**Background**
Builders of 1/10 scale cars and small robot joints need a low-profile servo: a small drive that turns a horn to a commanded angle and holds it there. Their chassis already have a standard servo opening, but little height above and below it.

**Goals**
- Stall torque 14 kg cm (1.37 N m) at 6 V.
- 0.6 N m as the repeated working load, lifting or holding.
- 180 degrees of travel, with 60 degrees in 0.17 s or less, unloaded at 6 V.
- Full stall pull on a 20 mm horn.
- A jammed linkage must not burn it out.
- Works cost of 12 euros or less, at 50,000 a year.

**Constraints**
- Height over the output: 37 mm at most.
- Mass with lead and plug: 55 g at most.
- Panel cut-out 41 x 20.5 mm, open along one long side. Below the panel, 10 mm is free for the lead beyond the end nearest the output.
- Four mounting holes of 4.5 mm on 48.6 x 10 mm. The output axis lies on the centre line, 11.6 mm from the middle of this pattern.
- Horns have the 25-tooth, 5.9 mm spline and an M3 screw.
- The receiver takes a three-way servo plug at 2.54 mm pitch, supply in the middle. It gives 4.8 to 6 V and pulses of 500 to 2,500 microseconds, and sits up to 200 mm away.
- Dry use in dust, 0 to 40 °C.

# The design

**What the horn asks of the train**

I start at the output. 1.37 N m on a 20 mm horn is 1,370/20 = 68.5 N sideways on the spline. 60 degrees in 0.17 s is 59 rpm. A brushed iron-core motor 17 mm across and 12 mm long gives 12 mN m at stall, draws 3 A and runs free at 14,000 rpm. A coreless motor would start faster, but the 12 euro aim rules it out.

The ratio has to satisfy both ends. At 205:1 the free speed is 14,000/205 = 68 rpm, or 0.15 s per 60 degrees. With 0.9 for each of four meshes, stall gives 0.012 x 205 x 0.66 = 1.6 N m. That leaves something for the controller to limit.

Three equal meshes would each need about 5.9:1. With a 12-tooth pinion at module 0.4, the last wheel would have 71 teeth and be about 29 mm across, in a body 20 mm wide. So I take four: 8:45, 12:39 and 11:40 at module 0.3, then 12:37 at module 0.4. The largest gear is 15.2 mm across.

**Getting under 37 mm**

Laid on its side, the motor would take 17 mm of height and need a crown gear. Upright it takes 12 mm. The upright layout comes to 35 mm over the spline, so the other would be about 40 mm and fail. The motor stands at the far end, its pinion upward.

All axes lie on the centre line. The first and third gears share a 2 mm pin, 9.8 mm from the output. The second gear turns on a 1.5 mm pin almost above the motor shaft. That pin needs a foot where the motor pinion already is, so the gear deck has a bridge over the pinion and a small tower on it. The second wheel is hollow, 7.2 mm inside, and drops over the 6.7 mm bridge. This lets bridge and wheel share the same height.

**Teeth, pins and bearings**

The output mesh carries 1,370/7.4 = 185 N at the pitch circle, 197 N along the line of action. Flank pressure is 0.418 x √(197 x 206,000/(3.2 x 0.62)) = about 1,890 MPa at stall, and about 1,250 MPa at 0.6 N m. Soft metal is out, so three meshes are 16MnCr5, case-hardened. The first mesh carries only 8.5 N, so I took brass, which saves hardening and grinding. Its flanks see about 650 MPa at stall, though, and brass begins to yield near 520 MPa: the pair must become wider or steel.

The pinions are shifted outward against undercut, and the wheels give all the backlash. Each compound gear is a pinion pressed into a wheel. In one piece, the hob would have nowhere to run out beside the larger wheel. The pinion's teeth run its full length, and their ends, ground down, become a straight knurl that is pressed into the wheel's bore.

On the shared pin, the third gear's two tooth forces push the same way, 185 N and 82 N. The bending moment is about 570 N mm, so stress is 570/0.785 = 730 MPa. A hardened dowel takes that, with about 2,000 MPa. Its ends would press into nylon at over 50 MPa, so they sit in brass bushes.

The output runs in two ball bearings, 12.8 mm apart at their middles. The upper takes 104 N from the gear and 68.5 x 17.6/12.8 = 94 N from a horn pulled at mid-spline, 198 N if they line up. Most linkage balls stand above the spline, though. One 10 mm above its tip brings 68.5 x 29.7/12.8 = 159 N, 263 N in all. A 6 x 10 x 2.5 mm bearing is rated 218 N static, which a ball about 1 mm above the spline uses up. So the upper one is 6 x 12 x 4 mm, rated about 290 N, and I pay 1.5 mm of height for it. The lower is 4 x 10 x 3 mm, rated 272 N.

Gear, journals, spline and sensor blade are one piece of steel, so the measured angle cannot slip against the horn. A 2.5 mm spring pin across the shaft meets two lugs on the deck at 95 degrees either side of neutral, outside the commanded 90. The stop force is 1,370/6.25 = 219 N. The lower bearing takes 159 N of it and 93 N from the gear, 252 N even if they line up.

**Heat decides the case**

0.6 N m needs 0.6/(205 x 0.66) = 4.4 mN m from the motor, or 1.11 A. Through 2 ohms that is 2.5 W. A nylon pocket 1.2 mm thick would add about 25 K over the can's 400 mm² of contact, and would not spread the heat afterwards. So the middle of the body is aluminium, with a 17.2 mm pocket round the 17 mm can and paste in the gap.

Zinc die casting would suit the volume. But the section holds about 2.9 cm³, and zinc adds 2.9 x 3.9 = 11 g, which takes the servo from 52 g to 63 g. Aluminium 6063 extrusion gives the pocket and all four screw channels in one profile. Each length is sawn and milled from both ends, then anodised.

The top cover, bottom cover and deck are moulded in PA6-GF30. At 50,000 a year the tools pay back, and moulding forms ears, bearing seats, bush seats and pegs without machining. In return I need draft of 0.6 degrees on the cover and core pins trimmed after the first shots. The seats that set the gear centres are held in a position zone of 0.11 mm.

Wheels, pinions and bushes are turned from bar, and the gears hobbed. The output shaft is cold-headed first, because turning a 15.2 mm gear and a 4 mm journal from one bar wastes most of it.

**Sensing, board and lead**

A magnetic angle sensor would not wear, but a 5 kilohm potentiometer costs less and fits under the output. Its slit acetal shaft springs onto the 1.6 mm blade. Its legs and the motor's tabs are soldered straight into one board above the bottom cover, so neither needs wires.

The board is to carry a controller, a regulator and an H-bridge, which aren't in the model yet. A shunt lets the controller limit current to what 1.37 N m needs, then cut it to 0.7 A after 2 s of stall. A thermistor at the motor's tab stops the motor above 80 °C.

The lead has three 22 AWG wires. At 3 A over 0.5 m, out and back, it loses about 0.08 V. It leaves under the output through a rubber strain relief 6.6 mm wide that stands 4.5 mm out, 13 mm under the ears. The servo slides in from the cut-out's open side, and the lead has over 5 mm left to bend in.

**Putting it together**

1. The deck takes its bush, lower bearing and second pin. The first gear is set down 1.3 mm off its place, slid under the tower, and pinned.
2. The motor enters its pilot from below. I try the mesh by hand before setting its two screws.
3. The second gear, output and third gear drop in with grease, and the top cover goes onto two pegs.
4. The potentiometer is centred on the blade and screwed down.
5. This gearbox goes into the aluminium case. The board, with the lead and strain relief already on it, follows from below, and the motor's tabs and the potentiometer's legs are soldered.
6. The bottom cover and four 2 x 20 mm screws clamp everything.

For service, the top cover lifts off after the four screws, and the gears come out without unsoldering. Changing the motor or potentiometer means unsoldering the board.

**Check against the brief**

- Stall torque 1.37 N m at 6 V: met with a cold winding. It needs 2.55 A of the 3 A, so once the copper has warmed by 45 K, or less with the losses in lead and board, the torque falls short. This stays open: it takes a stronger motor, or the buyer must say whether a cold figure counts. Either way, the brass mesh must first become wider or steel.
- Working load 0.6 N m: the bearings meet it, with 115 N on the upper against about 290 N. The 11:40 flanks see about 1,320 MPa against an endurance of about 1,500 MPa; uneven contact could use that up and has to be worked out, or the third wheel widened. Motor temperature and wear of the brass mesh are to be tested. I estimate a winding near 130 °C from 2.5 W, but copper that hot makes 3.5 W. This must be reckoned again for air at 40 °C, as the thermistor may stop the motor.
- 180 degrees: met, with stops at 95 each way. The nylon lugs' resistance to repeated stalls at 219 N, and to harder blows at speed, is to be tested.
- 0.17 s per 60 degrees: 0.15 s at the motor's free speed. Starting, stopping and the drag of the gears use up part of the margin, so it is to be tested.
- 20 mm horn at stall: met, 209 N on the upper bearing with the pull at the spline's tip and 263 N with a linkage ball 10 mm above it, against about 290 N. A ball more than 15 mm above the spline, or a crash load, can dent this bearing. I have to ask the buyer for the ball's height and a servo saver.
- Jammed linkage: to be tested.
- Height: met, 35 mm of 37 mm. Mass: not shown yet, about 52 g of 55 g, with 3.3 g for the lead's wires; the board's parts, grease and paste have to be added.
- Cut-out and room for the lead: met, body 40.5 x 20.2 mm in 41 x 20.5 mm, strain relief 4.5 mm out of 10 mm.
- Mounting holes, output position, spline and M3 thread: met, 4.5 mm on 48.6 x 10 mm, 11.6 mm from the middle, 25 teeth on 5.9 mm.
- Plug: met, three-way at 2.54 mm, red in the middle. The lead is about 250 mm long, against 200 mm: met. Supply range and pulses depend on the board and its firmware: to be tested.
- Dry, dusty use at 0 to 40 °C: to be tested. The output has only grease in a gap of 0.15 to 0.45 mm, with no ring seal.
- 12 euros at 50,000 a year: not costed. The brushed motor, potentiometer, brass first mesh and moulded covers serve it.

The brief sets no limit on play, but I estimate 1.1 degrees at the horn. Teeth give 0.41 of that, and most of the rest is the gears' play on their pins, left because their bores are too small to grind. The brass mesh will probably wear first. There is no brake, so the horn is free when power goes.

design.py (build123d, millimetres) builds the pieces and their assembly, and ends with product, the parts list, where each made piece names the folder of its shop programs. Its other words: bodies: what moves as one, the first standing still; joins: how the copies of a body hold; joints: a tree, each at 0 in the pose drawn; couples: gears, screws, belts and cables; cables: drawn only; order: each copy with the way it comes from, and how far; show: about six seconds of the product at work; in_place: wound, tied or threaded where it sits; yearly: how many are made in a year; spec: the ratings, loads, sizes and flows of such a product; drives: what moves each axis; tools: tool points with their payload; tolerances: datums, sizes and fits that matter, by piece. Part 1 of 2:

FILE: design.py
"""Low-profile digital servo, 14 kg cm, 180 degrees: four spur meshes, two ball bearings, potentiometer feedback."""

import math
from collections import namedtuple

from build123d import *


UP = (Align.CENTER, Align.CENTER, Align.MIN)
DOWN = (Align.CENTER, Align.CENTER, Align.MAX)

# Case
LENGTH, WIDTH, CORNER_R = 40.5, 20.2, 0.6
BOTTOM_H, CASE_H = 2.2, 14.1
SEAM = BOTTOM_H + CASE_H  # top cover, deck and gear train count their heights from this joint
OUTPUT_X = 11.6
SCREW_X, SCREW_Y = 17.7, 7.6
SCREW_D, SCREW_L, SCREW_HOLE = 2, 20, 2.2
HEAD_D, HEAD_H = 3.2, 1.3
DRAFT = 0.6
EDGE_R = 0.3
LEAD_IN = 0.3
PRESS, SHAFT_PRESS, FINE_PRESS = 0.03, 0.015, 0.01  # interference of press fits, of that on the motor's shaft, and of the second pin's
GAP = 0.05  # play between faces that turn on each other, and round pilots
END_PLAY = 0.2  # takes up the tolerances of the mouldings in each stack

# Top cover, outside
EAR_SPAN, EAR_Z, EAR_T, EAR_R, BLEND_R = 55.8, 3.5, 2.5, 2, 0.5
MOUNT_X, MOUNT_Y, MOUNT_D, MOUNT_SLOT = 48.6, 10, 4.5, 2.7  # standard servo mounting pattern
RIB_W, RIB_L, RIB_H = 0.9, 3.8, 1.8
SHOULDER_FAR, SHOULDER_TOP, SHOULDER_NEAR, SHOULDER_X = 9.8, 11.6, 9.5, 9.3
PAD_W, PAD_Z, PAD_X, RAMP_X = 16.4, 14, -10.4, -17
STEP_Z, STEP_X, STEP_W = 11.3, 19.5, 16.3
BOSS_D, BOSS_TOP_D, BOSS_H = 14.8, 13, 0.7
NOTCH_AT, NOTCH_D, NOTCH_TOP_D = 8, 2.8, 4.8
LABEL_X, LABEL_L, LABEL_W, LABEL_R, LABEL_T = -3.5, 10.4, 13.1, 1.2, 0.1
LABEL_SINK = 0.15
SHAFT_HOLE = 6.2

# Top cover, inside
WALL, SKIRT = 1.4, 0.8
POST_R, PILOT_D, PILOT_DEPTH = 2, 1.6, 8  # screw posts
ROOF_ROOM_W, ROOF_ROOM_X = 13.6, 4.9
BUSH_BOSS_D, SPINE_W, GEAR_ROOM = 6, 1, 0.22
PEG_X, PEG_Y, PEG_D, PEG_H = -2.8, 7.6, 1.8, 3.2  # two pegs of the deck locate the cover, and enter it before the pins do
PEG_CRUSH = 0.08  # the corners of the hexagonal pegs give way in the round holes
PEG_BOSS_D, PEG_HOLE_DEPTH, REBATE_GAP = 3.4, 8.2, 0.1

# Middle case and bottom cover
CASE_WALL, CASE_FILLET = 1.2, 0.4
PORT_R, PORT_SLIT = 2.3, 1.4  # screw channels
POCKET_D, POCKET_MOUTH = 17.2, 9  # motor pocket; heat-sink paste fills its gap round the can
MOUTH_D = 17.7  # its lead-in
TOP_RELIEF, BOTTOM_RELIEF = 1.3, 1.5  # the pocket's wall is cut back for deck and board
BOARD_SEAT_R = 2.4  # the screw channels are cut back by the board's thickness, and its four corners lie on them
FLOOR_T, COUNTERBORE_D, COUNTERBORE_H = 0.8, 3.6, 1.4
LIP_T, LIP_H, LIP_L, END_LIP_L, LIP_GAP = 0.8, 0.8, 29, 8, 0.1
LEDGE_X, LEDGE_L, LEDGE_Y = 10, 1.2, 6.8  # four ledges and the corner posts hold the board up against its seats
DIMPLE_X, DIMPLE_D, DIMPLE_H, PIP_D, PIP_Z = -5, 3, 0.4, 1.2, 0.15

# Gear train, 205 : 1, from the motor on. Pinions are shifted out and wheels in; the wheels give all the backlash, so that the pinions keep a land on their tips.
# The moulds hold the pin and bearing seats to the tolerances in product; backlash and the play on the pins take up what is left.
# Teeth and pins run in grease, which is not drawn
Mesh = namedtuple("Mesh", "module pinion wheel shift backlash")
MESH_1 = Mesh(0.3, 8, 45, 0.4, 0.06)
MESH_2 = Mesh(0.3, 12, 39, 0.5, 0.05)
MESH_3 = Mesh(0.3, 11, 40, 0.5, 0.04)
MESH_4 = Mesh(0.4, 12, 37, 0.5, 0.03)
PRESSURE_ANGLE = 20
CENTRE_X = OUTPUT_X - MESH_4.module * (MESH_4.pinion + MESH_4.wheel) / 2
MOTOR_X = CENTRE_X - MESH_1.module * (MESH_1.pinion + MESH_1.wheel) / 2
SECOND_X = CENTRE_X - MESH_2.module * (MESH_2.pinion + MESH_2.wheel) / 2
GEAR_CHAMFER = 0.1
TOPPING = 0.01  # off the pinions' tips
RIM_CHAMFER = 0.3  # under the output gear's teeth: they clear the first pinion's when that rises by its end play
CENTRE_PIN_D, CENTRE_PIN_L, SECOND_PIN_D, SECOND_PIN_L = 2, 12, 1.5, 8  # a push fit in their bushes
RUNNING = 0.04  # play of the gears' bores; too small to grind, they are sized soft, and this takes up their move in the quench and their closing under the pressed wheel
BUSH_WALL, BUSH_L, BUSH_SEAT = 1, 1.8, 1.6  # knurled, alike at both ends; a bush stops on its seat's floor and stands proud as a thrust face
WHEEL_1_T, WHEEL_2_T, WHEEL_3_T, OUTPUT_GEAR_T = 1.1, 1.3, 1.9, 3.3
PINION_1_L, PINION_2_L, PINION_3_L, MOTOR_PINION_L = 2.7, 3.8, 5.6, 1.5
SMALL_SPIGOT, LARGE_SPIGOT, SPIGOT_2_L, SPIGOT_3_L = 3.5, 5, 1.5, 2  # tooth stubs, pressed into the wheels as a straight knurl
HUB_D, HOLLOW_D, HUB_H, HUB_ROOF = 8.8, 7.2, 4.8, 1.4  # the second wheel clears the bridge

# Deck
DECK_T, DECK_UNDER = 1, 1  # above and below the seam
DECK_INSET = CASE_WALL + 3 * GAP  # of its spigot, and of its far edge, where the gate's vestige stands clear of the cover
BRIDGE_D, BRIDGE_ROOM, BRIDGE_H, TOWER_D = 6.7, 2.7, 3.6, 3.5
LEDGE_HOLE = 2.6  # in the floor of the bush's seat; the motor's face under it keeps the centre pin in
SLIDE_IN = 1.3  # the first gear is set down so far from its place, and slid under the tower
SEAT_WALL, SEAT_FLOOR, SEAT_HOLE = 1.2, 0.8, 8
STOP_ANGLE = 95  # end stops, in degrees from neutral
LUG_X, LUG_Y, LUG_TOP = 5, 8.4, 3.7
POT_BOSS_D, POT_PILOT_D, POT_PILOT_DEPTH = 3.6, 1.35, 4.7

# Heights in the gear train
BUSH_PROUD = BUSH_L - BUSH_SEAT
FIRST_Z = DECK_T + BUSH_PROUD + GAP
THIRD_Z = FIRST_Z + PINION_1_L + GAP
WHEEL_2_Z = FIRST_Z + WHEEL_1_T + 3 * GAP
PINION_2_Z = WHEEL_2_Z + HUB_H - SPIGOT_2_L
WHEEL_3_Z = THIRD_Z + PINION_3_L - SPIGOT_3_L
OUTPUT_GEAR_Z = THIRD_Z + 2 * GAP
STACK_Z = THIRD_Z + PINION_3_L
CEILING_Z = STACK_Z + END_PLAY  # faces of the upper bushes and the upper bearing
SECOND_PIN_Z = CEILING_Z + BUSH_L - END_PLAY - SECOND_PIN_L

# Output: gear, journals, spline and blade are one piece
# At stall the upper bearing takes 104 N from the gear and 159 N from a 20 mm horn with its ball 10 mm above the spline; the lower one 252 N at most, on an end stop.
UPPER_BEARING, LOWER_BEARING = (6, 12, 4), (4, 10, 3)  # MR126ZZ and MR104, static ratings about 290 and 272 N: bore, outside, width
SLIP = 0.01  # the journals slide into the inner rings
COLLAR_D, WAIST_D, UNDERCUT_W, UNDERCUT_DEPTH = 6.8, 5.4, 0.5, 0.15  # the inner rings' shoulders
SPLINE_D, SPLINE_ROOT_D, SPLINE_TEETH, SPLINE_LAND = 5.9, 5.4, 25, 0.1  # 25T servo spline, 90 degree serrations
SPLINE_TOP, SPLINE_L, SPLINE_CHAMFER = 18.7, 4.2, 0.3
HORN_THREAD, HORN_DEPTH, HORN_DRILL, HORN_DRILL_DEPTH, HORN_SINK_D = 3, 5, 2.5, 7, 3.7  # M3 horn screw
BLADE_D, BLADE_T, BLADE_L = 3.4, 1.6, 2.2  # turns the potentiometer; the stop pin's hole is drilled from its flats
STOP_PIN_D, STOP_PIN_L, STOP_PIN_WALL, STOP_PIN_SLOT = 2.5, 10, 0.5, 0.3  # ISO 8752 spring pin across the waist
STOP_PIN_Z, STOP_PIN_TIP = 2.5, 7.5
SHOULDER_Z = 0.5  # top of the lower bearing
LOWER_BEARING_Z = SHOULDER_Z - LOWER_BEARING[2]
SHAFT_Z = LOWER_BEARING_Z - BLADE_L
# Diameter and lower edge of the undercuts at both shoulders and under the spline
UNDERCUTS = [(LOWER_BEARING[0] - 2 * UNDERCUT_DEPTH, SHOULDER_Z - UNDERCUT_W), (UPPER_BEARING[0] - 2 * UNDERCUT_DEPTH, STACK_Z), (SPLINE_ROOT_D - 2 * GAP, SPLINE_TOP - SPLINE_L - UNDERCUT_W)]

# Motor
MOTOR_D, MOTOR_L, MOTOR_CAP, MOTOR_SHAFT_D = 17, 12, 1.8, 1
MOTOR_BOSS_D, MOTOR_BOSS_H, MOTOR_PILOT_PLAY = 4.2, 0.9, 0.03
MOTOR_SCREW_Y, MOTOR_SCREW_D, MOTOR_SCREW_L, MOTOR_SCREW_HOLE, MOTOR_SCREW_Z = 5.5, 1.6, 3, 1.8, 0.2
TAB_Y, TAB_W, TAB_T, TAB_L, TAB_HOLE = 5.8, 1.1, 0.3, 1.8, 1.3
ARMATURE_D, ARMATURE_L = 11.6, 7.6
MOTOR_PINION_Z = DECK_T

# Potentiometer
POT_W, POT_H, POT_SHAFT_D, POT_PILOT_H = 9.5, 4.5, 3.6, 0.8
SLIT_DEPTH, SLIT_GRIP = 3.4, 0.04  # the cheeks of its slit acetal shaft spring onto the blade, which can float along and across in the slit
POT_SCREW_Y, POT_EAR_DROP, POT_EAR_T, POT_SCREW_D, POT_SCREW_L = 6.7, 2, 0.8, 1.7, 5
LEG_X, LEG_PITCH, LEG_W, LEG_L, LEG_HOLE = 3, 2.5, 0.5, 6.7, 0.9  # its three legs are soldered straight into the board
POT_Z = LOWER_BEARING_Z - SEAT_FLOOR - END_PLAY  # it bears on its ears alone

# Board
BOARD_L, BOARD_W, BOARD_T, BOARD_NOTCH = 35.4, 15.4, 0.8, 1.6
LEAD_PAD_X, LEAD_PAD_PITCH, LEAD_HOLE = 16.4, 2, 1  # the lead's cores are soldered through plated holes
FILM_T, FILM_L, FILM_W, FILM_R = 0.1, 16, 9, 4

# Lead, strain relief and plug
WIRE_D = 1.4
LEAD_Z = 4.7
RELIEF_W, RELIEF_H, RELIEF_T, RELIEF_R = 6.6, 4.2, 1.1, 1
NECK_W, NECK_H, INNER_FLANGE_T = 5.6, 3, 0.8  # the notch in the case
SQUEEZE = 0.2  # the neck is this much larger than the notch, and its passage this much smaller than the lead
NOSE_W, NOSE_H, NOSE_L, NOSE_TAPER, FUNNEL_L = 5.9, 3.2, 3.4, 4, 1
PLUG_L, PLUG_W, PLUG_T, PLUG_PITCH = 14.3, 7.9, 2.6, 2.54  # JR servo socket, 0.1 inch pitch
GRIP_L, GRIP_STEP = 4.9, 0.35
WINDOW_X, WINDOW_L, LATCH_L, LATCH_SLIT = 8.3, 2.1, 3, 0.6
CAVITY, PLUG_FRONT, PLUG_MOUTH, CONTACT_W, CONTACT_L, CRIMP_L = 1.9, 0.8, 1.3, 1.6, 5.1, 5
PLUG_PLACE = Location((34.3, 33.9, 14.3), (134, 65, 14))
TIE_D, TIE_W, TIE_H, TIE_PITCH, TIE_TURNS = 1.1, 7.2, 6.6, 1.5, 3
TIE_PLACE = Location((6.8, 28.5, 6.3), (0, 0, -12))

SCREW_SPOTS = [(x, y) for x in (-SCREW_X, SCREW_X) for y in (-SCREW_Y, SCREW_Y)]
ROOM_L, ROOM_W = LENGTH - 2 * CASE_WALL, WIDTH - 2 * CASE_WALL


def tip_d(module, teeth, shift):
    return module * (teeth + 2 + 2 * shift)


def pinion_d(mesh):
    return tip_d(mesh.module, mesh.pinion, mesh.shift) - 2 * TOPPING


def wheel_d(mesh):
    return tip_d(mesh.module, mesh.wheel, -mesh.shift)


def thinning(mesh, teeth):
    return 0 if teeth == mesh.pinion else mesh.backlash


def tooth_gaps(mesh, teeth):
    """The gaps of a mesh's involute pinion or wheel, with a tooth on +x."""
    module, shift = mesh.module, mesh.shift if teeth == mesh.pinion else -mesh.shift
    pressure = math.radians(PRESSURE_ANGLE)
    base_r, root_r = module * teeth / 2 * math.cos(pressure), module * (teeth / 2 - 1.25 + shift)
    start_r, tip_r = max(base_r, root_r), tip_d(module, teeth, shift) / 2
    half_tooth = (math.pi / 2 + 2 * shift * math.tan(pressure) - thinning(mesh, teeth) / module) / teeth + math.tan(pressure) - pressure

    def flank(r, side):
        roll = math.acos(min(base_r / r, 1))
        turn = math.pi / teeth - half_tooth + math.tan(roll) - roll
        return r * math.cos(turn), side * r * math.sin(turn)

    with BuildSketch(mode=Mode.PRIVATE) as gap:
        with BuildLine():
            for side in (1, -1):
                Spline(*(flank(start_r + (tip_r - start_r) * k * k / 16, side) for k in range(5)))
                Line(flank(tip_r, side), (tip_r + module, 0))
                if root_r < start_r:
                    Line(flank(root_r, side), flank(start_r, side))
            ThreePointArc(flank(root_r, 1), (root_r, 0), flank(root_r, -1))
        make_face()
    with BuildSketch(mode=Mode.PRIVATE) as gaps:
        with PolarLocations(0, teeth, start_angle=180 / teeth):
            add(gap.sketch)
    return gaps.sketch


def turned(profile):
    """A solid of revolution about z from (radius, z) corners."""
    with BuildPart(mode=Mode.PRIVATE) as solid:
        with BuildSketch(Plane.XZ):
            Polygon(*profile, align=None)
        revolve(axis=Axis.Z)
    return solid.part


def hobbed(profile, mesh, teeth):
    """A turned blank with its teeth cut right through."""
    with BuildPart(mode=Mode.PRIVATE) as gear:
        add(turned(profile))
        extrude(tooth_gaps(mesh, teeth), max(z for _, z in profile), dir=(0, 0, 1), mode=Mode.SUBTRACT)
    return gear.part


def bore_profile(bore, length, lead):
    """From the top down, with a lead-in at each end."""
    return [(bore / 2 + lead, length), (bore / 2, length - lead), (bore / 2, lead), (bore / 2 + lead, 0)]


def ring_profile(outside, bore, length, c=GEAR_CHAMFER):
    return [(outside / 2 - c, 0), (outside / 2, c), (outside / 2, length - c), (outside / 2 - c, length), *bore_profile(bore, length, c)]


def pinion_profile(mesh, length, spigot, spigot_l, pin_d):
    """Spigot at z = 0, teeth above it."""
    c, r, seat = GEAR_CHAMFER, pinion_d(mesh) / 2, (spigot + PRESS) / 2
    return [(seat - c, 0), (seat, c), (seat, spigot_l), (r, spigot_l), (r, length - c), (r - c, length), *bore_profile(pin_d + RUNNING, length, LEAD_IN)]


def make_motor_pinion():
    return hobbed(ring_profile(pinion_d(MESH_1), MOTOR_SHAFT_D - SHAFT_PRESS, MOTOR_PINION_L), MESH_1, MESH_1.pinion)


def make_first_wheel():
    return hobbed(ring_profile(wheel_d(MESH_1), SMALL_SPIGOT, WHEEL_1_T), MESH_1, MESH_1.wheel)


def make_first_pinion():
    return hobbed(pinion_profile(MESH_2, PINION_1_L, SMALL_SPIGOT, WHEEL_1_T, CENTRE_PIN_D), MESH_2, MESH_2.pinion)


def make_second_wheel():
    c, r, hub, hollow, bore = GEAR_CHAMFER, wheel_d(MESH_2) / 2, HUB_D / 2, HOLLOW_D / 2, SMALL_SPIGOT / 2
    profile = [(hollow, 0), (r - c, 0), (r, c), (r, WHEEL_2_T - c), (r - c, WHEEL_2_T), (hub, WHEEL_2_T), (hub, HUB_H - LEAD_IN), (hub - LEAD_IN, HUB_H),
               (bore + c, HUB_H), (bore, HUB_H - c), (bore, HUB_H - HUB_ROOF), (hollow, HUB_H - HUB_ROOF)]
    return hobbed(profile, MESH_2, MESH_2.wheel)


def make_second_pinion():
    return hobbed(pinion_profile(MESH_3, PINION_2_L, SMALL_SPIGOT, SPIGOT_2_L, SECOND_PIN_D), MESH_3, MESH_3.pinion)


def make_third_wheel():
    return hobbed(ring_profile(wheel_d(MESH_3), LARGE_SPIGOT, WHEEL_3_T), MESH_3, MESH_3.wheel)


def make_third_pinion():
    return hobbed(pinion_profile(MESH_4, PINION_3_L, LARGE_SPIGOT, SPIGOT_3_L, CENTRE_PIN_D), MESH_4, MESH_4.pinion)


def shaft_profile(stock=0):
    """(radius, z) corners from each end to the gear's rim: blade, lower journal and waist; spline, upper journal and collar. stock: left on the journals."""
    blade, waist, rim, collar, spline = (d / 2 for d in (BLADE_D, WAIST_D, wheel_d(MESH_4), COLLAR_D, SPLINE_D))
    lower, upper = ((bearing[0] - SLIP) / 2 + stock for bearing in (LOWER_BEARING, UPPER_BEARING))
    c, gear_top, upper_top = GEAR_CHAMFER, OUTPUT_GEAR_Z + OUTPUT_GEAR_T, CEILING_Z + UPPER_BEARING[2]
    lower_half = [(blade - LEAD_IN, SHAFT_Z), (blade, SHAFT_Z + LEAD_IN), (blade, LOWER_BEARING_Z), (lower, LOWER_BEARING_Z + LEAD_IN + stock), (lower, SHOULDER_Z),
                  (waist, SHOULDER_Z), (waist, OUTPUT_GEAR_Z), (rim - RIM_CHAMFER, OUTPUT_GEAR_Z), (rim, OUTPUT_GEAR_Z + RIM_CHAMFER)]
    upper_half = [(spline - SPLINE_CHAMFER, SPLINE_TOP), (spline, SPLINE_TOP - SPLINE_CHAMFER), (spline, SPLINE_TOP - SPLINE_L - UNDERCUT_W), (upper, upper_top), (upper, STACK_Z),
                  (collar, STACK_Z), (collar, gear_top), (rim - c, gear_top), (rim, gear_top - c)]
    return [[(r, z - SHAFT_Z) for r, z in half] for half in (lower_half, upper_half)]


def spline_outline():
    """Root and crest lands of each serration in turn, with a tooth on +x."""
    root, crest, pitch = SPLINE_ROOT_D / 2, SPLINE_D / 2, 2 * math.pi / SPLINE_TEETH
    tooth = [(root, (SPLINE_LAND / root - pitch) / 2), (crest, -SPLINE_LAND / crest / 2), (crest, SPLINE_LAND / crest / 2), (root, (pitch - SPLINE_LAND / root) / 2)]
    return [(r * math.cos(k * pitch + turn), r * math.sin(k * pitch + turn)) for k in range(SPLINE_TEETH) for r, turn in tooth]


def make_output_shaft():
    """The blade's end on z = 0; its flats and the stop pin's hole lie along x."""
    length = SPLINE_TOP - SHAFT_Z
    lower_half, upper_half = shaft_profile()
    with BuildPart() as shaft:
        add(turned([(0, 0), *lower_half, *upper_half[::-1], (0, length)]))
        extrude(tooth_gaps(MESH_4, MESH_4.wheel), length, dir=(0, 0, 1), mode=Mode.SUBTRACT)
        with BuildSketch(Plane.XY.offset(length)):
            Circle(COLLAR_D / 2)
            Polygon(*spline_outline(), align=None, mode=Mode.SUBTRACT)
        extrude(amount=-SPLINE_L, mode=Mode.SUBTRACT)
        for d, z in UNDERCUTS:
            with BuildSketch(Plane.XY.offset(z - SHAFT_Z)):
                Circle(COLLAR_D / 2)
                Circle(d / 2, mode=Mode.SUBTRACT)
            extrude(amount=UNDERCUT_W, mode=Mode.SUBTRACT)
        with Locations((0, 0, length)):
            CounterSinkHole(HORN_THREAD / 2, HORN_SINK_D / 2, HORN_DEPTH, 90)
            Hole(HORN_DRILL / 2, HORN_DRILL_DEPTH)
        with BuildSketch(Plane.YZ):
            Polygon((BLADE_T / 2 - LEAD_IN, 0), (BLADE_D, 0), (BLADE_D, BLADE_L), (BLADE_T / 2, BLADE_L), (BLADE_T / 2, LEAD_IN), align=None)
            mirror(about=Plane.YZ)
        extrude(amount=BLADE_D, both=True, mode=Mode.SUBTRACT)
        with Locations(Location((WAIST_D / 2, 0, STOP_PIN_Z - SHAFT_Z), (0, 90, 0))):
            Hole(STOP_PIN_D / 2, WAIST_D)
    return shaft.part


def bush(pin_d):
    return turned(ring_profile(pin_d + 2 * BUSH_WALL + PRESS, pin_d, BUSH_L, LEAD_IN))


def make_bush():
    return bush(CENTRE_PIN_D)


def make_small_bush():
    return bush(SECOND_PIN_D)


def side_block(corners, width):
    """An outline in x and z, drawn out across the case."""
    with BuildPart(mode=Mode.PRIVATE) as block:
        with BuildSketch(Plane.XZ):
            Polygon(*corners, align=None)
        extrude(amount=width / 2, both=True)
    return block.part


def shoulder_block(drop=0):
    """All that lies under the cover's gabled shoulder, lowered by drop."""
    end = LENGTH / 2
    return side_block([(-end, 0), (end, 0), (end, SHOULDER_NEAR - drop), (SHOULDER_X, SHOULDER_TOP - drop), (-end, SHOULDER_FAR - drop)], 2 * WIDTH)


def hood():
    """Ears and gabled shoulder as one, flush at the sides, with a blend at the root of each ear."""
    end, ear_top = LENGTH / 2, EAR_Z + EAR_T
    lean = lambda z: end - (z - EAR_Z) * math.tan(math.radians(DRAFT))
    with BuildPart(mode=Mode.PRIVATE) as hood:
        with BuildSketch(Plane.XZ) as side:
            Polygon((-EAR_SPAN, EAR_Z), (EAR_SPAN, EAR_Z), (EAR_SPAN, ear_top), (lean(ear_top), ear_top), (lean(SHOULDER_NEAR), SHOULDER_NEAR), (SHOULDER_X, SHOULDER_TOP),
                    (-lean(SHOULDER_FAR), SHOULDER_FAR), (-lean(ear_top), ear_top), (-EAR_SPAN, ear_top), align=None)
            fillet([v for v in side.vertices() if abs(v.Y - ear_top) < GAP and abs(v.X) < end], BLEND_R)
        extrude(amount=WIDTH, both=True)
        with BuildSketch(Plane.XY.offset(EAR_Z)):
            RectangleRounded(EAR_SPAN, WIDTH, EAR_R)
        extrude(amount=PAD_Z, taper=DRAFT, mode=Mode.INTERSECT)
        with BuildSketch():
            with GridLocations(MOUNT_X, MOUNT_Y, 2, 2):
                Circle(MOUNT_D / 2)
            with GridLocations(EAR_SPAN, MOUNT_Y, 2, 2):
                Rectangle(EAR_SPAN - MOUNT_X, MOUNT_SLOT)
        extrude(amount=PAD_Z, mode=Mode.SUBTRACT)
        fillet([e for e in hood.edges() if e.bounding_box().min.Z > ear_top - GAP and (e.bounding_box().size.Y < WIDTH - CORNER_R or abs(e.center().X) > end - 2 * GAP and e.center().Z > SHOULDER_NEAR - GAP)], EDGE_R)
    return hood.part


def top_cover_skin():
    end = LENGTH / 2
    with BuildPart(mode=Mode.PRIVATE) as pad:
        with BuildSketch(Plane.XY.offset(SHOULDER_NEAR)):
            with BuildLine():
                Polyline((OUTPUT_X, PAD_W / 2), (RAMP_X, PAD_W / 2), (RAMP_X, -PAD_W / 2), (OUTPUT_X, -PAD_W / 2))
                ThreePointArc((OUTPUT_X, -PAD_W / 2), (OUTPUT_X + PAD_W / 2, 0), (OUTPUT_X, PAD_W / 2))
            make_face()
        extrude(amount=PAD_Z - SHOULDER_NEAR)
        add(side_block([(RAMP_X, SHOULDER_FAR), (PAD_X, PAD_Z), (RAMP_X, PAD_Z)], WIDTH), mode=Mode.SUBTRACT)
        fillet([e for e in pad.edges() if e.bounding_box().max.Z > PAD_Z - GAP and e.bounding_box().min.Z > SHOULDER_FAR - GAP], EDGE_R)
    with BuildPart(mode=Mode.PRIVATE) as boss:
        with Locations((OUTPUT_X, 0, PAD_Z)):
            Cone(BOSS_D / 2, BOSS_TOP_D / 2, BOSS_H, align=UP)
            with PolarLocations(NOTCH_AT, 4):
                Cone(NOTCH_D / 2, NOTCH_TOP_D / 2, BOSS_H, align=UP, mode=Mode.SUBTRACT)
        fillet(boss.edges().group_by(Axis.Z)[-1], 2 * EDGE_R)
        add(pad.part)
        fillet([e for e in boss.edges().filter_by_position(Axis.Z, PAD_Z - GAP / 5, PAD_Z + GAP / 5) if (e @ 0.5 - Vector(OUTPUT_X, 0, PAD_Z)).length < BOSS_D / 2 + GAP], BLEND_R)
    with BuildPart(mode=Mode.PRIVATE) as step:
        foot = end - 2 * GAP
        add(side_block([(OUTPUT_X, SHOULDER_NEAR - WALL), (foot, SHOULDER_NEAR - WALL), (foot, SHOULDER_NEAR), (STEP_X, STEP_Z), (OUTPUT_X, STEP_Z)], STEP_W))
        fillet(step.edges().filter_by(Axis.Y).group_by(Axis.Z)[-1].sort_by(Axis.X)[-1], 2 * EDGE_R)
        fillet([e for e in step.edges() if e.bounding_box().size.Y < GAP and e.bounding_box().min.Z > SHOULDER_NEAR - GAP], EDGE_R)
    with BuildPart(mode=Mode.PRIVATE) as skin:
        with BuildSketch(Plane.XY.offset(EAR_Z)):
            RectangleRounded(LENGTH, WIDTH, CORNER_R)
        extrude(amount=-EAR_Z, taper=DRAFT)
        add([hood(), step.part, boss.part])
        for way in (-1, 1):
            with BuildPart(mode=Mode.PRIVATE) as rib:
                add(side_block([(way * (end - WALL), EAR_Z + EAR_T - EDGE_R * 2), (way * (end + RIB_L + WALL), EAR_Z + EAR_T - EDGE_R * 2), (way * (end - WALL), EAR_Z + EAR_T + RIB_H * (1 + WALL / RIB_L))], RIB_W))
                fillet(rib.edges().sort_by(SortBy.LENGTH)[-2:], RIB_W / 2 - GAP)
            add(rib.part)
        with BuildSketch(Plane.XY.offset(PAD_Z)):
            with Locations((LABEL_X, 0)):
                RectangleRounded(LABEL_L + EDGE_R, LABEL_W + EDGE_R, LABEL_R)
        extrude(amount=-LABEL_SINK, mode=Mode.SUBTRACT)
    return skin.part


def plan(inset, post_r):
    """The case's outline moved in by inset, less the four corner posts."""
    with BuildSketch(mode=Mode.PRIVATE) as outline:
        Rectangle(LENGTH - 2 * inset, WIDTH - 2 * inset)
        with GridLocations(LENGTH, WIDTH, 2, 2):
            RectangleRounded(LENGTH - 2 * (SCREW_X - post_r), WIDTH - 2 * (SCREW_Y - post_r), post_r, mode=Mode.SUBTRACT)
    return outline.sketch


def top_cover_room():
    roof_z, seat_z, boss_z = PAD_Z - WALL, CEILING_Z + UPPER_BEARING[2], CEILING_Z + BUSH_PROUD
    gear_top, gear_room = OUTPUT_GEAR_Z + OUTPUT_GEAR_T, wheel_d(MESH_4) / 2 + GEAR_ROOM
    slope = math.tan(math.radians(DRAFT))
    with BuildPart(mode=Mode.PRIVATE) as room:
        extrude(plan(WALL, POST_R), PAD_Z, dir=(0, 0, 1), taper=DRAFT)
        add(shoulder_block(WALL), mode=Mode.INTERSECT)
        add(side_block([(RAMP_X + WALL, SHOULDER_FAR - 2 * WALL), (ROOF_ROOM_X, SHOULDER_FAR - 2 * WALL), (ROOF_ROOM_X, roof_z), (PAD_X + WALL / 2, roof_z), (RAMP_X + WALL, SHOULDER_FAR - WALL / 2)], ROOF_ROOM_W))
        extrude(plan(SKIRT, POST_R), DECK_T, dir=(0, 0, 1))  # rebate for the deck
        with Locations((OUTPUT_X, 0, 0)):
            Cone(gear_room, gear_room - slope * (gear_top + LEAD_IN), gear_top + LEAD_IN, align=UP)
        with BuildSketch(Plane.XY.offset(CEILING_Z)):  # the bearing's housing comes down to one level
            with Locations((ROOF_ROOM_X, 0)):
                Rectangle(LENGTH, WIDTH, align=(Align.MIN, Align.CENTER))
        extrude(amount=PAD_Z, mode=Mode.SUBTRACT)
        with Locations((OUTPUT_X, 0, gear_top)):
            Cylinder(UPPER_BEARING[1] / 2 + 2 * LEAD_IN, CEILING_Z - gear_top, align=UP)
        with BuildSketch(Plane.XY.offset(boss_z)):  # bosses for the bushes, on a spine
            with Locations((SECOND_X, 0), (CENTRE_X, 0)):
                Circle(BUSH_BOSS_D / 2)
            with Locations((SECOND_X, 0)):
                Rectangle(CENTRE_X - SECOND_X, SPINE_W, align=(Align.MIN, Align.CENTER))
            with Locations((CENTRE_X, 0)):
                Rectangle(OUTPUT_X - CENTRE_X, BUSH_BOSS_D, align=(Align.MIN, Align.CENTER))
        extrude(amount=PAD_Z, mode=Mode.SUBTRACT)
        for x, pin_d in ((SECOND_X, SECOND_PIN_D), (CENTRE_X, CENTRE_PIN_D)):
            with Locations((x, 0, boss_z)):
                add(seat(pin_d + 2 * BUSH_WALL, BUSH_SEAT))
        with Locations((OUTPUT_X, 0, CEILING_Z)):
            add(seat(UPPER_BEARING[1] - PRESS, UPPER_BEARING[2]))
        with Locations((OUTPUT_X, 0, seat_z)):
            Cylinder((UPPER_BEARING[0] + UPPER_BEARING[1]) / 4, 2 * GAP, align=UP)  # clear of the inner ring
        with Locations((PEG_X, -PEG_Y, DECK_T), (PEG_X, PEG_Y, DECK_T)):
            Cone(PEG_BOSS_D / 2, PEG_BOSS_D / 2 + slope * PAD_Z, PAD_Z, align=UP, mode=Mode.SUBTRACT)
            add(seat(PEG_D, PEG_HOLE_DEPTH))
        with Locations(*SCREW_SPOTS):
            add(seat(PILOT_D, PILOT_DEPTH))
    return room.part


def seat(d, depth):
    """A blind hole from z = 0 up, with a lead-in at its mouth."""
    lead = min(LEAD_IN, d / 5)
    return turned([(0, 0), (d / 2 + lead, 0), (d / 2, lead), (d / 2, depth), (0, depth)])


def make_top_cover():
    with BuildPart() as cover:
        add(top_cover_skin())
        add(top_cover_room(), mode=Mode.SUBTRACT)
        with Locations((OUTPUT_X, 0, CEILING_Z)):
            Cylinder(SHAFT_HOLE / 2, PAD_Z, align=UP, mode=Mode.SUBTRACT)
    return cover.part


def make_label():
    with BuildPart() as label:
        with BuildSketch():
            RectangleRounded(LABEL_L, LABEL_W, LABEL_R)
        extrude(amount=LABEL_T)
    return label.part


def case_section(pocket_d=POCKET_D):
    """The extruded profile: four screw channels and a motor pocket that is open to the rear."""
    with BuildSketch(mode=Mode.PRIVATE) as room:
        add(plan(CASE_WALL, PORT_R))
        with Locations((MOTOR_X, 0)):
            Circle(POCKET_D / 2 + CASE_WALL, mode=Mode.SUBTRACT)
            Circle(pocket_d / 2)
            Rectangle(POCKET_D / 2 + 2 * CASE_WALL, POCKET_MOUTH, align=(Align.MAX, Align.CENTER))
        for x, y in SCREW_SPOTS:
            with Locations(Location((x, y), math.degrees(math.atan2(-y / SCREW_Y, -x / SCREW_X)))):
                Circle(SCREW_HOLE / 2)
                Rectangle(PORT_R + CASE_WALL, PORT_SLIT, align=(Align.MIN, Align.CENTER))
        sharp = [v for v in room.vertices() if abs(abs(v.Y) - ROOM_W / 2) < GAP or abs(abs(v.X) - ROOM_L / 2) < GAP or abs(abs(v.Y) - POCKET_MOUTH / 2) < GAP]
        fillet(sharp, CASE_FILLET)
    with BuildSketch(mode=Mode.PRIVATE) as section:
        RectangleRounded(LENGTH, WIDTH, CORNER_R)
        add(room.sketch, mode=Mode.SUBTRACT)
    return section.sketch


def make_middle_case():
    with BuildPart() as case:
        extrude(case_section(), CASE_H, dir=(0, 0, 1))
        for z, depth in ((0, BOTTOM_RELIEF), (CASE_H, -TOP_RELIEF)):
            with BuildSketch(Plane.XY.offset(z)):
                with Locations((MOTOR_X + CASE_WALL / 2, 0)):
                    Rectangle(POCKET_D + 2 * CASE_WALL - 2 * CASE_FILLET, ROOM_W)
            extrude(amount=depth, mode=Mode.SUBTRACT)
        with BuildSketch():
            RectangleRounded(ROOM_L, ROOM_W, BOARD_SEAT_R)
        extrude(amount=BOARD_T, mode=Mode.SUBTRACT)
        with Locations((MOTOR_X, 0, CASE_H - TOP_RELIEF)):
            Cone(MOUTH_D / 2 - 2 * LEAD_IN, MOUTH_D / 2, 2 * LEAD_IN, align=DOWN, mode=Mode.SUBTRACT)
        with Locations((LENGTH / 2, 0, 0)):  # notch for the strain relief
            Box(4 * CASE_WALL, NECK_W, LEAD_Z + NECK_H / 2 - BOTTOM_H, align=UP, mode=Mode.SUBTRACT)
    return case.part


def make_bottom_cover():
    with BuildPart() as cover:
        with BuildSketch():
            RectangleRounded(LENGTH, WIDTH, CORNER_R)
        extrude(amount=BOTTOM_H)
        fillet(cover.edges().group_by(Axis.Z)[0], EDGE_R)
        with BuildSketch(Plane.XY.offset(FLOOR_T)):
            add(plan(CASE_WALL, PORT_R + LEAD_IN))
        extrude(amount=BOTTOM_H, mode=Mode.SUBTRACT)
        with BuildSketch(Plane.XY.offset(FLOOR_T)):  # the wall thickens under the lips
            with GridLocations(0, ROOM_W - LIP_T, 1, 2):
                Rectangle(LIP_L + 2 * PORT_R, LIP_T + 2 * LIP_GAP)
            with Locations(((LIP_T - ROOM_L) / 2, 0)):
                Rectangle(LIP_T + 2 * LIP_GAP, END_LIP_L + 2 * PORT_R)
        extrude(amount=BOTTOM_H - FLOOR_T)
        fillet(cover.edges().filter_by_position(Axis.Z, FLOOR_T - GAP, FLOOR_T + GAP), EDGE_R)
        with BuildSketch(Plane.XY.offset(BOTTOM_H)):  # lips that centre it in the case, and the tongue under the strain relief
            with GridLocations(0, ROOM_W - LIP_T - 2 * LIP_GAP, 1, 2):
                Rectangle(LIP_L, LIP_T)
            with Locations(((LIP_T - ROOM_L) / 2 + LIP_GAP, 0)):
                Rectangle(LIP_T, END_LIP_L)
        extrude(amount=LIP_H, taper=5)
        with Locations(((LENGTH - CASE_WALL) / 2, 0, BOTTOM_H)):
            Box(CASE_WALL, NECK_W - 2 * LIP_GAP, LEAD_Z - NECK_H / 2 - BOTTOM_H, align=UP)
        with Locations((0, 0, FLOOR_T)):
            with GridLocations(2 * LEDGE_X, LEDGE_Y + ROOM_W / 2 - LIP_T / 2, 2, 2):
                Box(LEDGE_L, ROOM_W / 2 - LIP_T / 2 - LEDGE_Y, BOTTOM_H - FLOOR_T, align=UP)
        with Locations(*SCREW_SPOTS):
            Cylinder(COUNTERBORE_D / 2, COUNTERBORE_H, align=UP, mode=Mode.SUBTRACT)
            Cylinder(SCREW_HOLE / 2, BOTTOM_H, align=UP, mode=Mode.SUBTRACT)
        with Locations((DIMPLE_X, 0, 0)):  # the gate lies in a dimple
            add(turned([(0, 0), (DIMPLE_D / 2, 0), (DIMPLE_D / 2 - 1.5 * DIMPLE_H, DIMPLE_H), (PIP_D / 2, DIMPLE_H), (PIP_D / 2, PIP_Z), (0, PIP_Z)]), mode=Mode.SUBTRACT)
        with Locations((DIMPLE_X, 0, FLOOR_T)):
            Cone(DIMPLE_D / 2 + DIMPLE_H, DIMPLE_D / 2 - DIMPLE_H, DIMPLE_H, align=UP)
    return cover.part


def pinion_room():
    """The motor's pilot bore, a full circle; it runs on up to the bridge."""
    with BuildPart(mode=Mode.PRIVATE) as room:
        with Locations((MOTOR_X, 0, -DECK_UNDER)):
            add(seat(MOTOR_BOSS_D + MOTOR_PILOT_PLAY, DECK_UNDER + BRIDGE_ROOM))
    return room.part


def stop_lugs():
    """Two blocks between the lower bearing and the first wheel's way in; the stop pin lies along their faces."""
    with BuildSketch(mode=Mode.PRIVATE) as lugs:
        with Locations((LUG_X, 0)):
            Rectangle(OUTPUT_X - LUG_X, LUG_Y, align=(Align.MIN, Align.MIN))
        with Locations(Location((OUTPUT_X, 0), STOP_ANGLE)):
            Rectangle(WIDTH, STOP_PIN_D, mode=Mode.SUBTRACT)
        with Locations((OUTPUT_X, 0)):
            Circle(LOWER_BEARING[1] / 2 + LEAD_IN + GAP, mode=Mode.SUBTRACT)
        with Locations((CENTRE_X + SLIDE_IN, 0)):
            Circle(wheel_d(MESH_1) / 2 + END_PLAY, mode=Mode.SUBTRACT)
        mirror(about=Plane.XZ)
    return lugs.sketch


def peg():
    with BuildPart(mode=Mode.PRIVATE) as peg:
        with BuildSketch():
            RegularPolygon((PEG_D + PEG_CRUSH) / 2, 6)
        extrude(amount=PEG_H)
        chamfer(peg.edges().group_by(Axis.Z)[-1], LEAD_IN)
    return peg.part


def make_deck():
    pot_ear_z = POT_Z - POT_EAR_DROP
    with BuildPart() as deck:
        extrude(plan(SKIRT + REBATE_GAP, POST_R + REBATE_GAP), DECK_T, dir=(0, 0, 1))
        chamfer(deck.edges().group_by(Axis.Z)[-1], LEAD_IN)
        split(bisect_by=Plane.YZ.offset(DECK_INSET - LENGTH / 2))
        extrude(plan(DECK_INSET, PORT_R + 3 * GAP), DECK_UNDER, dir=(0, 0, -1), taper=15)  # spigot in the middle case
        with BuildSketch(Plane.XY.offset(DECK_T)):  # bridge over the motor pinion, open to the first wheel
            with Locations((SECOND_X, 0)):
                Circle(BRIDGE_D / 2)
            with Locations((CENTRE_X, 0)):
                Circle(wheel_d(MESH_1) / 2 + END_PLAY, mode=Mode.SUBTRACT)
        extrude(amount=BRIDGE_H - DECK_T)
        with Locations((SECOND_X, 0, BRIDGE_ROOM)):
            Cylinder(TOWER_D / 2, PINION_2_Z - GAP - BRIDGE_ROOM, align=UP)
        add(pinion_room(), mode=Mode.SUBTRACT)
        with Locations(Location((SECOND_X, 0, PINION_2_Z - GAP), (180, 0, 0))):
            add(seat(SECOND_PIN_D - FINE_PRESS, PINION_2_Z - GAP - SECOND_PIN_Z), mode=Mode.SUBTRACT)
        with Locations((MOTOR_X, -MOTOR_SCREW_Y, DECK_T), (MOTOR_X, MOTOR_SCREW_Y, DECK_T)):
            CounterBoreHole(MOTOR_SCREW_HOLE / 2, COUNTERBORE_D / 2, DECK_T - MOTOR_SCREW_Z, DECK_T + DECK_UNDER)
        with Locations(Location((CENTRE_X, 0, DECK_T), (180, 0, 0))):
            add(seat(CENTRE_PIN_D + 2 * BUSH_WALL, BUSH_SEAT), mode=Mode.SUBTRACT)
            Cylinder(LEDGE_HOLE / 2, DECK_T + DECK_UNDER, align=UP, mode=Mode.SUBTRACT)
        with BuildSketch():  # bearing housing and the potentiometer's bosses
            with Locations((OUTPUT_X, 0)):
                Circle(LOWER_BEARING[1] / 2 + SEAT_WALL)
                SlotCenterToCenter(2 * POT_SCREW_Y, POT_BOSS_D, rotation=90)
        extrude(amount=LOWER_BEARING_Z - SEAT_FLOOR, taper=DRAFT)
        with Locations((OUTPUT_X, -POT_SCREW_Y, pot_ear_z), (OUTPUT_X, POT_SCREW_Y, pot_ear_z)):
            Cone(POT_BOSS_D / 2 - 2 * GAP, POT_BOSS_D / 2 - GAP, POT_EAR_DROP + END_PLAY, align=UP)
            add(seat(POT_PILOT_D, POT_PILOT_DEPTH), mode=Mode.SUBTRACT)
        with Locations(Location((OUTPUT_X, 0, DECK_T), (180, 0, 0))):
            add(seat(LOWER_BEARING[1] - PRESS, DECK_T - LOWER_BEARING_Z), mode=Mode.SUBTRACT)
            Cylinder(SEAT_HOLE / 2, DECK_T - POT_Z, align=UP, mode=Mode.SUBTRACT)
        extrude(stop_lugs(), LUG_TOP, dir=(0, 0, 1))
        with Locations((PEG_X, -PEG_Y, DECK_T), (PEG_X, PEG_Y, DECK_T)):
            add(peg())
    return deck.part


def board_outline():
    """Its corners are notched round the case screws."""
    x, y, n = BOARD_L / 2, BOARD_W / 2, BOARD_NOTCH
    corner = [(x, y - n), (x - n / 2, y - n), (x - n, y - n / 2), (x - n, y)]
    half = corner + [(-u, v) for u, v in corner[::-1]]
    return half + [(-u, -v) for u, v in half]


LEG_SPOTS = [(OUTPUT_X + LEG_X, k * LEG_PITCH) for k in (-1, 0, 1)]
LEAD_SPOTS = [(LEAD_PAD_X, k * LEAD_PAD_PITCH) for k in (-1, 0, 1)]
TAB_SPOTS = [(MOTOR_X, -TAB_Y), (MOTOR_X, TAB_Y)]


def make_board():
    with BuildPart() as board:
        with BuildSketch():
            Polygon(*board_outline(), align=None)
            for spots, hole in ((TAB_SPOTS, TAB_HOLE), (LEG_SPOTS, LEG_HOLE), (LEAD_SPOTS, LEAD_HOLE)):
                with Locations(*spots):
                    Circle(hole / 2, mode=Mode.SUBTRACT)
        extrude(amount=BOARD_T)
    return board.part


def make_insulating_film():
    with BuildPart() as film:
        with BuildSketch():
            RectangleRounded(FILM_L, FILM_W, FILM_R)
        extrude(amount=FILM_T)
    return film.part


def lead_passage():
    """Through the strain relief, with a funnel in the nose, where the lead's cut end is threaded in."""
    nose = RELIEF_T + NOSE_L
    with BuildPart(mode=Mode.PRIVATE) as passage:
        for x, ease in ((-CASE_WALL - INNER_FLANGE_T, -SQUEEZE), (nose - FUNNEL_L, -SQUEEZE), (nose, SQUEEZE)):
            with BuildSketch(Plane.YZ.offset(x)):
                SlotOverall(3 * WIRE_D + ease, WIRE_D + ease)
        loft(ruled=True)
    return passage.part


def make_strain_relief():
    """Along x, from the case's outer face. The neck's round corners lead it into its notch."""
    with BuildPart() as relief:
        for start, length, w, h, r in ((0, RELIEF_T, RELIEF_W, RELIEF_H, RELIEF_R), (0, -CASE_WALL, NECK_W + SQUEEZE, NECK_H + SQUEEZE, 2 * LEAD_IN), (-CASE_WALL, -INNER_FLANGE_T, RELIEF_W, RELIEF_H, RELIEF_R)):
            with BuildSketch(Plane.YZ.offset(start)):
                RectangleRounded(w, h, r)
            extrude(amount=length)
        fillet(relief.edges().group_by(Axis.X)[-1], EDGE_R / 2)
        chamfer(relief.faces().filter_by_position(Axis.X, -CASE_WALL, -CASE_WALL).sort_by(SortBy.AREA)[-1].outer_wire().edges(), LEAD_IN)
        with BuildSketch(Plane.YZ.offset(RELIEF_T)):
            RectangleRounded(NOSE_W, NOSE_H, RELIEF_R)
        extrude(amount=NOSE_L, taper=NOSE_TAPER)
        fillet(relief.edges().group_by(Axis.X)[-1], EDGE_R)
        add(lead_passage(), mode=Mode.SUBTRACT)
    return relief.part


def make_motor():
    """Front face on z = 0; can, magnets and brush cap as one."""
    with BuildPart() as motor:
        Cylinder(MOTOR_D / 2, MOTOR_L - MOTOR_CAP, align=DOWN)
        fillet(motor.edges().group_by(Axis.Z)[-1], 2 * EDGE_R)
        chamfer(motor.edges().group_by(Axis.Z)[0], LEAD_IN)
        Cylinder(MOTOR_D / 2 - 2 * LEAD_IN, MOTOR_L, align=DOWN)
        Cylinder(MOTOR_BOSS_D / 2, MOTOR_BOSS_H, align=UP)
        chamfer(motor.edges().group_by(Axis.Z)[-1], LEAD_IN)
        with Locations((0, -TAB_Y, -MOTOR_L), (0, TAB_Y, -MOTOR_L)):
            Box(TAB_W, TAB_T, TAB_L, align=DOWN)
        with Locations((0, -MOTOR_SCREW_Y, 0), (0, MOTOR_SCREW_Y, 0)):
            Cylinder(MOTOR_SCREW_D / 2, MOTOR_SCREW_L - GAP * 10, align=DOWN, mode=Mode.SUBTRACT)
        with Locations((0, 0, -MOTOR_SCREW_L + EDGE_R)):
            Cylinder(ARMATURE_D / 2 + 4 * GAP, ARMATURE_L + 2 * EDGE_R, align=DOWN, mode=Mode.SUBTRACT)
        with Locations((0, 0, EDGE_R - MOTOR_L)):
            Cylinder((MOTOR_SHAFT_D + PRESS) / 2, 2 * MOTOR_L, align=UP, mode=Mode.SUBTRACT)
    return motor.part


def make_motor_rotor():
    with BuildPart() as rotor:
        with Locations((0, 0, -MOTOR_SCREW_L)):
            Cylinder(ARMATURE_D / 2, ARMATURE_L, align=DOWN)
            with PolarLocations(ARMATURE_D / 2, 3):  # slots between the three poles
                Box(ARMATURE_D / 2, MOTOR_SHAFT_D, ARMATURE_L, align=DOWN, mode=Mode.SUBTRACT)
        with Locations((0, 0, EDGE_R + GAP - MOTOR_L)):
            Cylinder(MOTOR_SHAFT_D / 2, MOTOR_L - EDGE_R - GAP + DECK_UNDER + MOTOR_PINION_Z + MOTOR_PINION_L, align=UP)
        chamfer(rotor.edges().group_by(Axis.Z)[-1], GEAR_CHAMFER)
    return rotor.part


def make_potentiometer():
    with BuildPart() as pot:
        Box(POT_W, POT_W, POT_H, align=DOWN)
        chamfer(pot.edges().filter_by(Axis.Z), 2 * LEAD_IN)
        Cylinder(SEAT_HOLE / 2 - GAP, POT_PILOT_H, align=UP)
        chamfer(pot.edges().group_by(Axis.Z)[-1], LEAD_IN)
        with BuildSketch(Plane.XY.offset(-POT_EAR_DROP)):
            SlotCenterToCenter(2 * POT_SCREW_Y, POT_BOSS_D, rotation=90)
            with GridLocations(0, 2 * POT_SCREW_Y, 1, 2):
                Circle(POT_SCREW_D / 2 + 2 * GAP, mode=Mode.SUBTRACT)
        extrude(amount=-POT_EAR_T)
        with Locations((LEG_X, 0, -POT_H)):
            with GridLocations(0, LEG_PITCH, 1, 3):
                Box(TAB_T, LEG_W, LEG_L, align=DOWN)
        with Locations((0, 0, POT_PILOT_H)):
            Cylinder((POT_SHAFT_D + GAP) / 2, POT_H + GAP, align=DOWN, mode=Mode.SUBTRACT)
            Cylinder(POT_SHAFT_D / 2 + END_PLAY, SLIT_DEPTH, align=DOWN, mode=Mode.SUBTRACT)  # room for the cheeks to give
    return pot.part


def make_potentiometer_shaft():
    half = (BLADE_T - SLIT_GRIP) / 2
    with BuildPart() as shaft:
        with Locations((0, 0, POT_PILOT_H)):
            Cylinder(POT_SHAFT_D / 2, POT_H, align=DOWN)
        with BuildSketch(Plane.YZ):
            with Locations((0, POT_PILOT_H)):
                Polygon((half + LEAD_IN, 0), (-half - LEAD_IN, 0), (-half, -LEAD_IN), (-half, -SLIT_DEPTH), (half, -SLIT_DEPTH), (half, -LEAD_IN), align=None)
        extrude(amount=POT_SHAFT_D, both=True, mode=Mode.SUBTRACT)
    return shaft.part


def bearing_ring(size, outer):
    """The outer ring carries balls, cage and shields."""
    bore, outside, width = (size[0] / 2, size[1] / 2, size[2])
    c, ring_t = GEAR_CHAMFER, (outside - bore) / 4
    split = bore + ring_t
    if not outer:
        return turned([(bore + c, 0), (split, 0), (split, width), (bore + c, width), (bore, width - c), (bore, c)])
    lip = outside - ring_t
    return turned([(split + GAP, c), (lip, c), (lip, 0), (outside - c, 0), (outside, c), (outside, width - c), (outside - c, width), (lip, width), (lip, width - c), (split + GAP, width - c)])


def make_upper_bearing_outer():
    return bearing_ring(UPPER_BEARING, True)


def make_upper_bearing_inner():
    return bearing_ring(UPPER_BEARING, False)


def make_lower_bearing_outer():
    return bearing_ring(LOWER_BEARING, True)


def make_lower_bearing_inner():
    return bearing_ring(LOWER_BEARING, False)


def dowel(d, length):
    with BuildPart() as pin:
        Cylinder(d / 2, length, align=UP)
        chamfer(pin.edges().filter_by(GeomType.CIRCLE), d / 10)
    return pin.part


def make_centre_pin():
    return dowel(CENTRE_PIN_D, CENTRE_PIN_L)


def make_second_pin():
    return dowel(SECOND_PIN_D, SECOND_PIN_L)


def make_stop_pin():
    with BuildPart() as pin:
        add(dowel(STOP_PIN_D, STOP_PIN_L))
        Cylinder(STOP_PIN_D / 2 - STOP_PIN_WALL, STOP_PIN_L, align=UP, mode=Mode.SUBTRACT)
        Box(STOP_PIN_D, STOP_PIN_SLOT, STOP_PIN_L, align=(Align.MAX, Align.CENTER, Align.MIN), mode=Mode.SUBTRACT)
    return pin.part


def pan_screw(d, length):
    """Cross-recessed pan head above z = 0, shank toward -z."""
    with BuildPart() as screw:
        Cylinder(HEAD_D / 2, HEAD_H, align=UP)
        fillet(screw.edges().group_by(Axis.Z)[-1], HEAD_H / 2)
        Cylinder(d / 2, length, align=DOWN)
        chamfer(screw.edges().group_by(Axis.Z)[0], d / 8)
        with BuildSketch(Plane.XZ.offset(-HEAD_D / 14)) as wing:
            Polygon((-HEAD_D / 3, HEAD_H), (-HEAD_D / 10, HEAD_H / 4), (HEAD_D / 10, HEAD_H / 4), (HEAD_D / 3, HEAD_H), align=None)
        slot = extrude(amount=HEAD_D / 7, mode=Mode.SUBTRACT)
        add(slot.rotate(Axis.Z, 90), mode=Mode.SUBTRACT)
    return screw.part


def make_case_screw():
    return pan_screw(SCREW_D, SCREW_L)

def make_motor_screw():
    return pan_screw(MOTOR_SCREW_D, MOTOR_SCREW_L)


def make_potentiometer_screw():
    return pan_screw(POT_SCREW_D, POT_SCREW_L)


def make_plug_housing():
    """From the wires' end along x; the latches face +z."""
    along = (Align.MIN, Align.CENTER, Align.CENTER)
    with BuildPart() as plug:
        Box(PLUG_L, PLUG_W, PLUG_T, align=along)
        chamfer(plug.edges().filter_by(Axis.X).group_by(Axis.Z)[0], LEAD_IN)  # keys it in the receiver
        with Locations((0, 0, -GRIP_STEP / 2)):
            Box(GRIP_L, PLUG_W, PLUG_T + GRIP_STEP, align=along)
        with GridLocations(0, PLUG_PITCH, 1, 3):
            Box(PLUG_L - PLUG_FRONT, CAVITY, CAVITY, align=along, mode=Mode.SUBTRACT)
            Box(PLUG_L, PLUG_MOUTH, PLUG_MOUTH, align=along, mode=Mode.SUBTRACT)
            with Locations((WINDOW_X, 0, PLUG_T / 2)):
                Box(WINDOW_L, CAVITY + LATCH_SLIT / 2, PLUG_T / 2, align=along, mode=Mode.SUBTRACT)
        with Locations((WINDOW_X - LATCH_L, 0, PLUG_T / 2)):
            with GridLocations(0, PLUG_PITCH, 1, 2):
                Box(LATCH_L + GAP, LATCH_SLIT + LEAD_IN, PLUG_T - CAVITY + LEAD_IN, align=along, mode=Mode.SUBTRACT)
    return plug.part


def make_plug_contact():
    along = (Align.MIN, Align.CENTER, Align.CENTER)
    with BuildPart() as contact:
        with Locations((WINDOW_X + GAP, 0, 0)):
            Box(CONTACT_L, CONTACT_W, CAVITY - GAP, align=along)
            Box(CONTACT_L, 0.64, 0.64, align=along, mode=Mode.SUBTRACT)  # takes a 0.025 inch square pin
        with Locations((WINDOW_X + GAP, 0, CAVITY / 2 - GAP)):
            Box(WINDOW_L / 2, CONTACT_W, LEAD_IN + GAP, align=(Align.MIN, Align.CENTER, Align.MIN))  # barb behind the latch
        with Locations((WINDOW_X + GAP - CRIMP_L, 0, 0)):
            Box(CRIMP_L, CONTACT_W, CONTACT_W, align=along)
    return contact.part


def make_twist_tie():
    """Wound about x round the folded lead, with its twisted end standing off."""
    steps = 8 * TIE_TURNS
    coil = [(TIE_PITCH * k / 8, -TIE_W / 2 * math.sin(math.pi * k / 4), -TIE_H / 2 * math.cos(math.pi * k / 4)) for k in range(steps - 4)]
    x = coil[-1][0]
    with BuildPart() as tie:
        with BuildLine() as path:
            Spline(*coil, (x + TIE_D / 2, 0, TIE_H / 2 + TIE_D / 4), (x + TIE_D, TIE_W / 4, TIE_H / 2 + TIE_D), (x + 2 * TIE_D, TIE_W / 2, TIE_H / 2 + 2 * TIE_D))
        with BuildSketch(Plane(path.line @ 0, z_dir=path.line % 0)):
            Circle(TIE_D / 2)
        sweep(path=path.line)
    return tie.part


# The lead's middle wire from the strain relief through the hank: a point, and the way across the ribbon to the brown wire.
HANK = [
    ((27.6, 2.4, 4.9), (0.2, -0.7, 0.7)), ((28.9, 8.6, 5.8), (-0.2, 0, 1)), ((28.1, 15.5, 6.8), (-0.2, 0, 1)), ((25.4, 20.9, 7.2), (-0.1, -0.1, 1)),
    ((20.4, 23.5, 7.2), (0, 0, 1)), ((7.6, 26.2, 6.5), (0, 0, 1)), ((-7, 27.6, 5.4), (0, 0, 1)), ((-13.4, 28.4, 4.6), (0, 0, 1)),
    ((-16.6, 32.4, 3.4), (0, 0.2, 1)), ((-12.4, 35.4, 2.2), (0, 0.6, 0.8)), ((-3, 33, 2.6), (0.2, 1, 0.1)), ((8.4, 28.9, 4.4), (0.3, 1, 0)),
    ((20.1, 25.1, 2.4), (0.3, 1, 0)), ((29, 22.2, 0.9), (0.3, 1, 0)), ((35, 20.3, 0.9), (0.3, 1, 0)), ((38.7, 19.1, 5), (0.3, 1, 0)),
    ((34, 21, 8.8), (0.3, 1, 0)), ((23.2, 25.4, 7), (0.3, 1, 0)), ((8.6, 29, 6), (0.3, 1, 0)), ((-4.6, 31.4, 5.4), (0.2, 1, 0)),
    ((-12, 32.4, 5), (0.2, 1, 0)), ((-16.6, 33.3, 9), (0.2, 1, 0)), ((-12.4, 32.6, 13), (0.2, 1, 0)), ((-4.2, 30.6, 12.3), (0.2, 1, 0)),
    ((7.6, 29.6, 8.6), (0.1, 1, 0)), ((20, 29.1, 8.6), (0, 1, -0.2)), ((28.4, 30.2, 9.6), (-0.1, 0.9, -0.4)),
]


def lead_wire(k):
    """k = 1 brown, 0 red, -1 orange: from its hole in the board through the strain relief and the hank to its contact."""
    forward = Vector(1, 0, 0)
    into_plug = Plane(PLUG_PLACE)
    start = [Vector(LEAD_PAD_X, -k * LEAD_PAD_PITCH, BOTTOM_H + BOARD_T + WIRE_D / 2), Vector(ROOM_L / 2, -k * WIRE_D, LEAD_Z), Vector(LENGTH / 2 + RELIEF_T + NOSE_L - 0.6, -k * WIRE_D, LEAD_Z)]
    end = [into_plug.from_local_coords((x, -k * PLUG_PITCH, 0)) for x in (0, WINDOW_X - CRIMP_L)]
    middle = [start[-1] + Vector(0, k * WIRE_D, 0), *(Vector(p) for p, _ in HANK), into_plug.origin]
    way = [(p, forward) for p in start]
    for before, here, after, (_, across) in zip(middle, middle[1:], middle[2:], HANK):
        a, b = here - before, after - here
        heading = (a.normalized() * b.length + b.normalized() * a.length).normalized()
        way.append((here + (Vector(across) - heading * heading.dot(Vector(across))).normalized() * k * WIRE_D, heading))
    way += [(p, into_plug.x_dir) for p in end]
    return [["case", [round(v, 2) for v in p], [round(v, 3) for v in heading]] for p, heading in way]


def on_axis(x, z, turn=0):
    return Location((x, 0, SEAM + z), (0, 0, turn))


def hanging(x, y, z, turn=0):
    return Location((x, y, z), (180, 0, turn))


if __name__ == "__main__":
    pin_bush, case_screw, motor_screw, pot_screw, contact = make_bush(), make_case_screw(), make_motor_screw(), make_potentiometer_screw(), make_plug_contact()
    assembly = Compound(children=[
        Location((0, 0, BOTTOM_H)) * make_middle_case(),  # Middle case-1
        Location((0, 0, 0)) * make_bottom_cover(),  # Bottom cover-1
        on_axis(0, 0) * make_top_cover(),  # Top cover-1
        on_axis(LABEL_X, PAD_Z - LABEL_SINK) * make_label(),  # Label-1
        on_axis(0, 0) * make_deck(),  # Gear deck-1
        *[hanging(x, y, COUNTERBORE_H, 30) * case_screw for x, y in SCREW_SPOTS],  # Case screw
        *[on_axis(CENTRE_X, z) * pin_bush for z in (DECK_T - BUSH_SEAT, CEILING_Z)],  # Pin bush
        on_axis(SECOND_X, CEILING_Z) * make_small_bush(),  # Small pin bush-1
        on_axis(CENTRE_X, DECK_T - BUSH_SEAT) * make_centre_pin(),  # Centre pin-1
        on_axis(SECOND_X, SECOND_PIN_Z) * make_second_pin(),  # Second pin-1
        on_axis(MOTOR_X, -DECK_UNDER) * make_motor(),  # Motor-1
        on_axis(MOTOR_X, -DECK_UNDER) * make_motor_rotor(),  # Motor rotor-1
        *[Location((MOTOR_X, y, SEAM + MOTOR_SCREW_Z)) * motor_screw for y in (-MOTOR_SCREW_Y, MOTOR_SCREW_Y)],  # Motor screw
        on_axis(MOTOR_X, MOTOR_PINION_Z) * make_motor_pinion(),  # Motor pinion-1
        on_axis(CENTRE_X, FIRST_Z) * make_first_wheel(),  # First wheel-1
        on_axis(CENTRE_X, FIRST_Z, 180 / MESH_2.pinion) * make_first_pinion(),  # First pinion-1
        on_axis(SECOND_X, WHEEL_2_Z) * make_second_wheel(),  # Second wheel-1
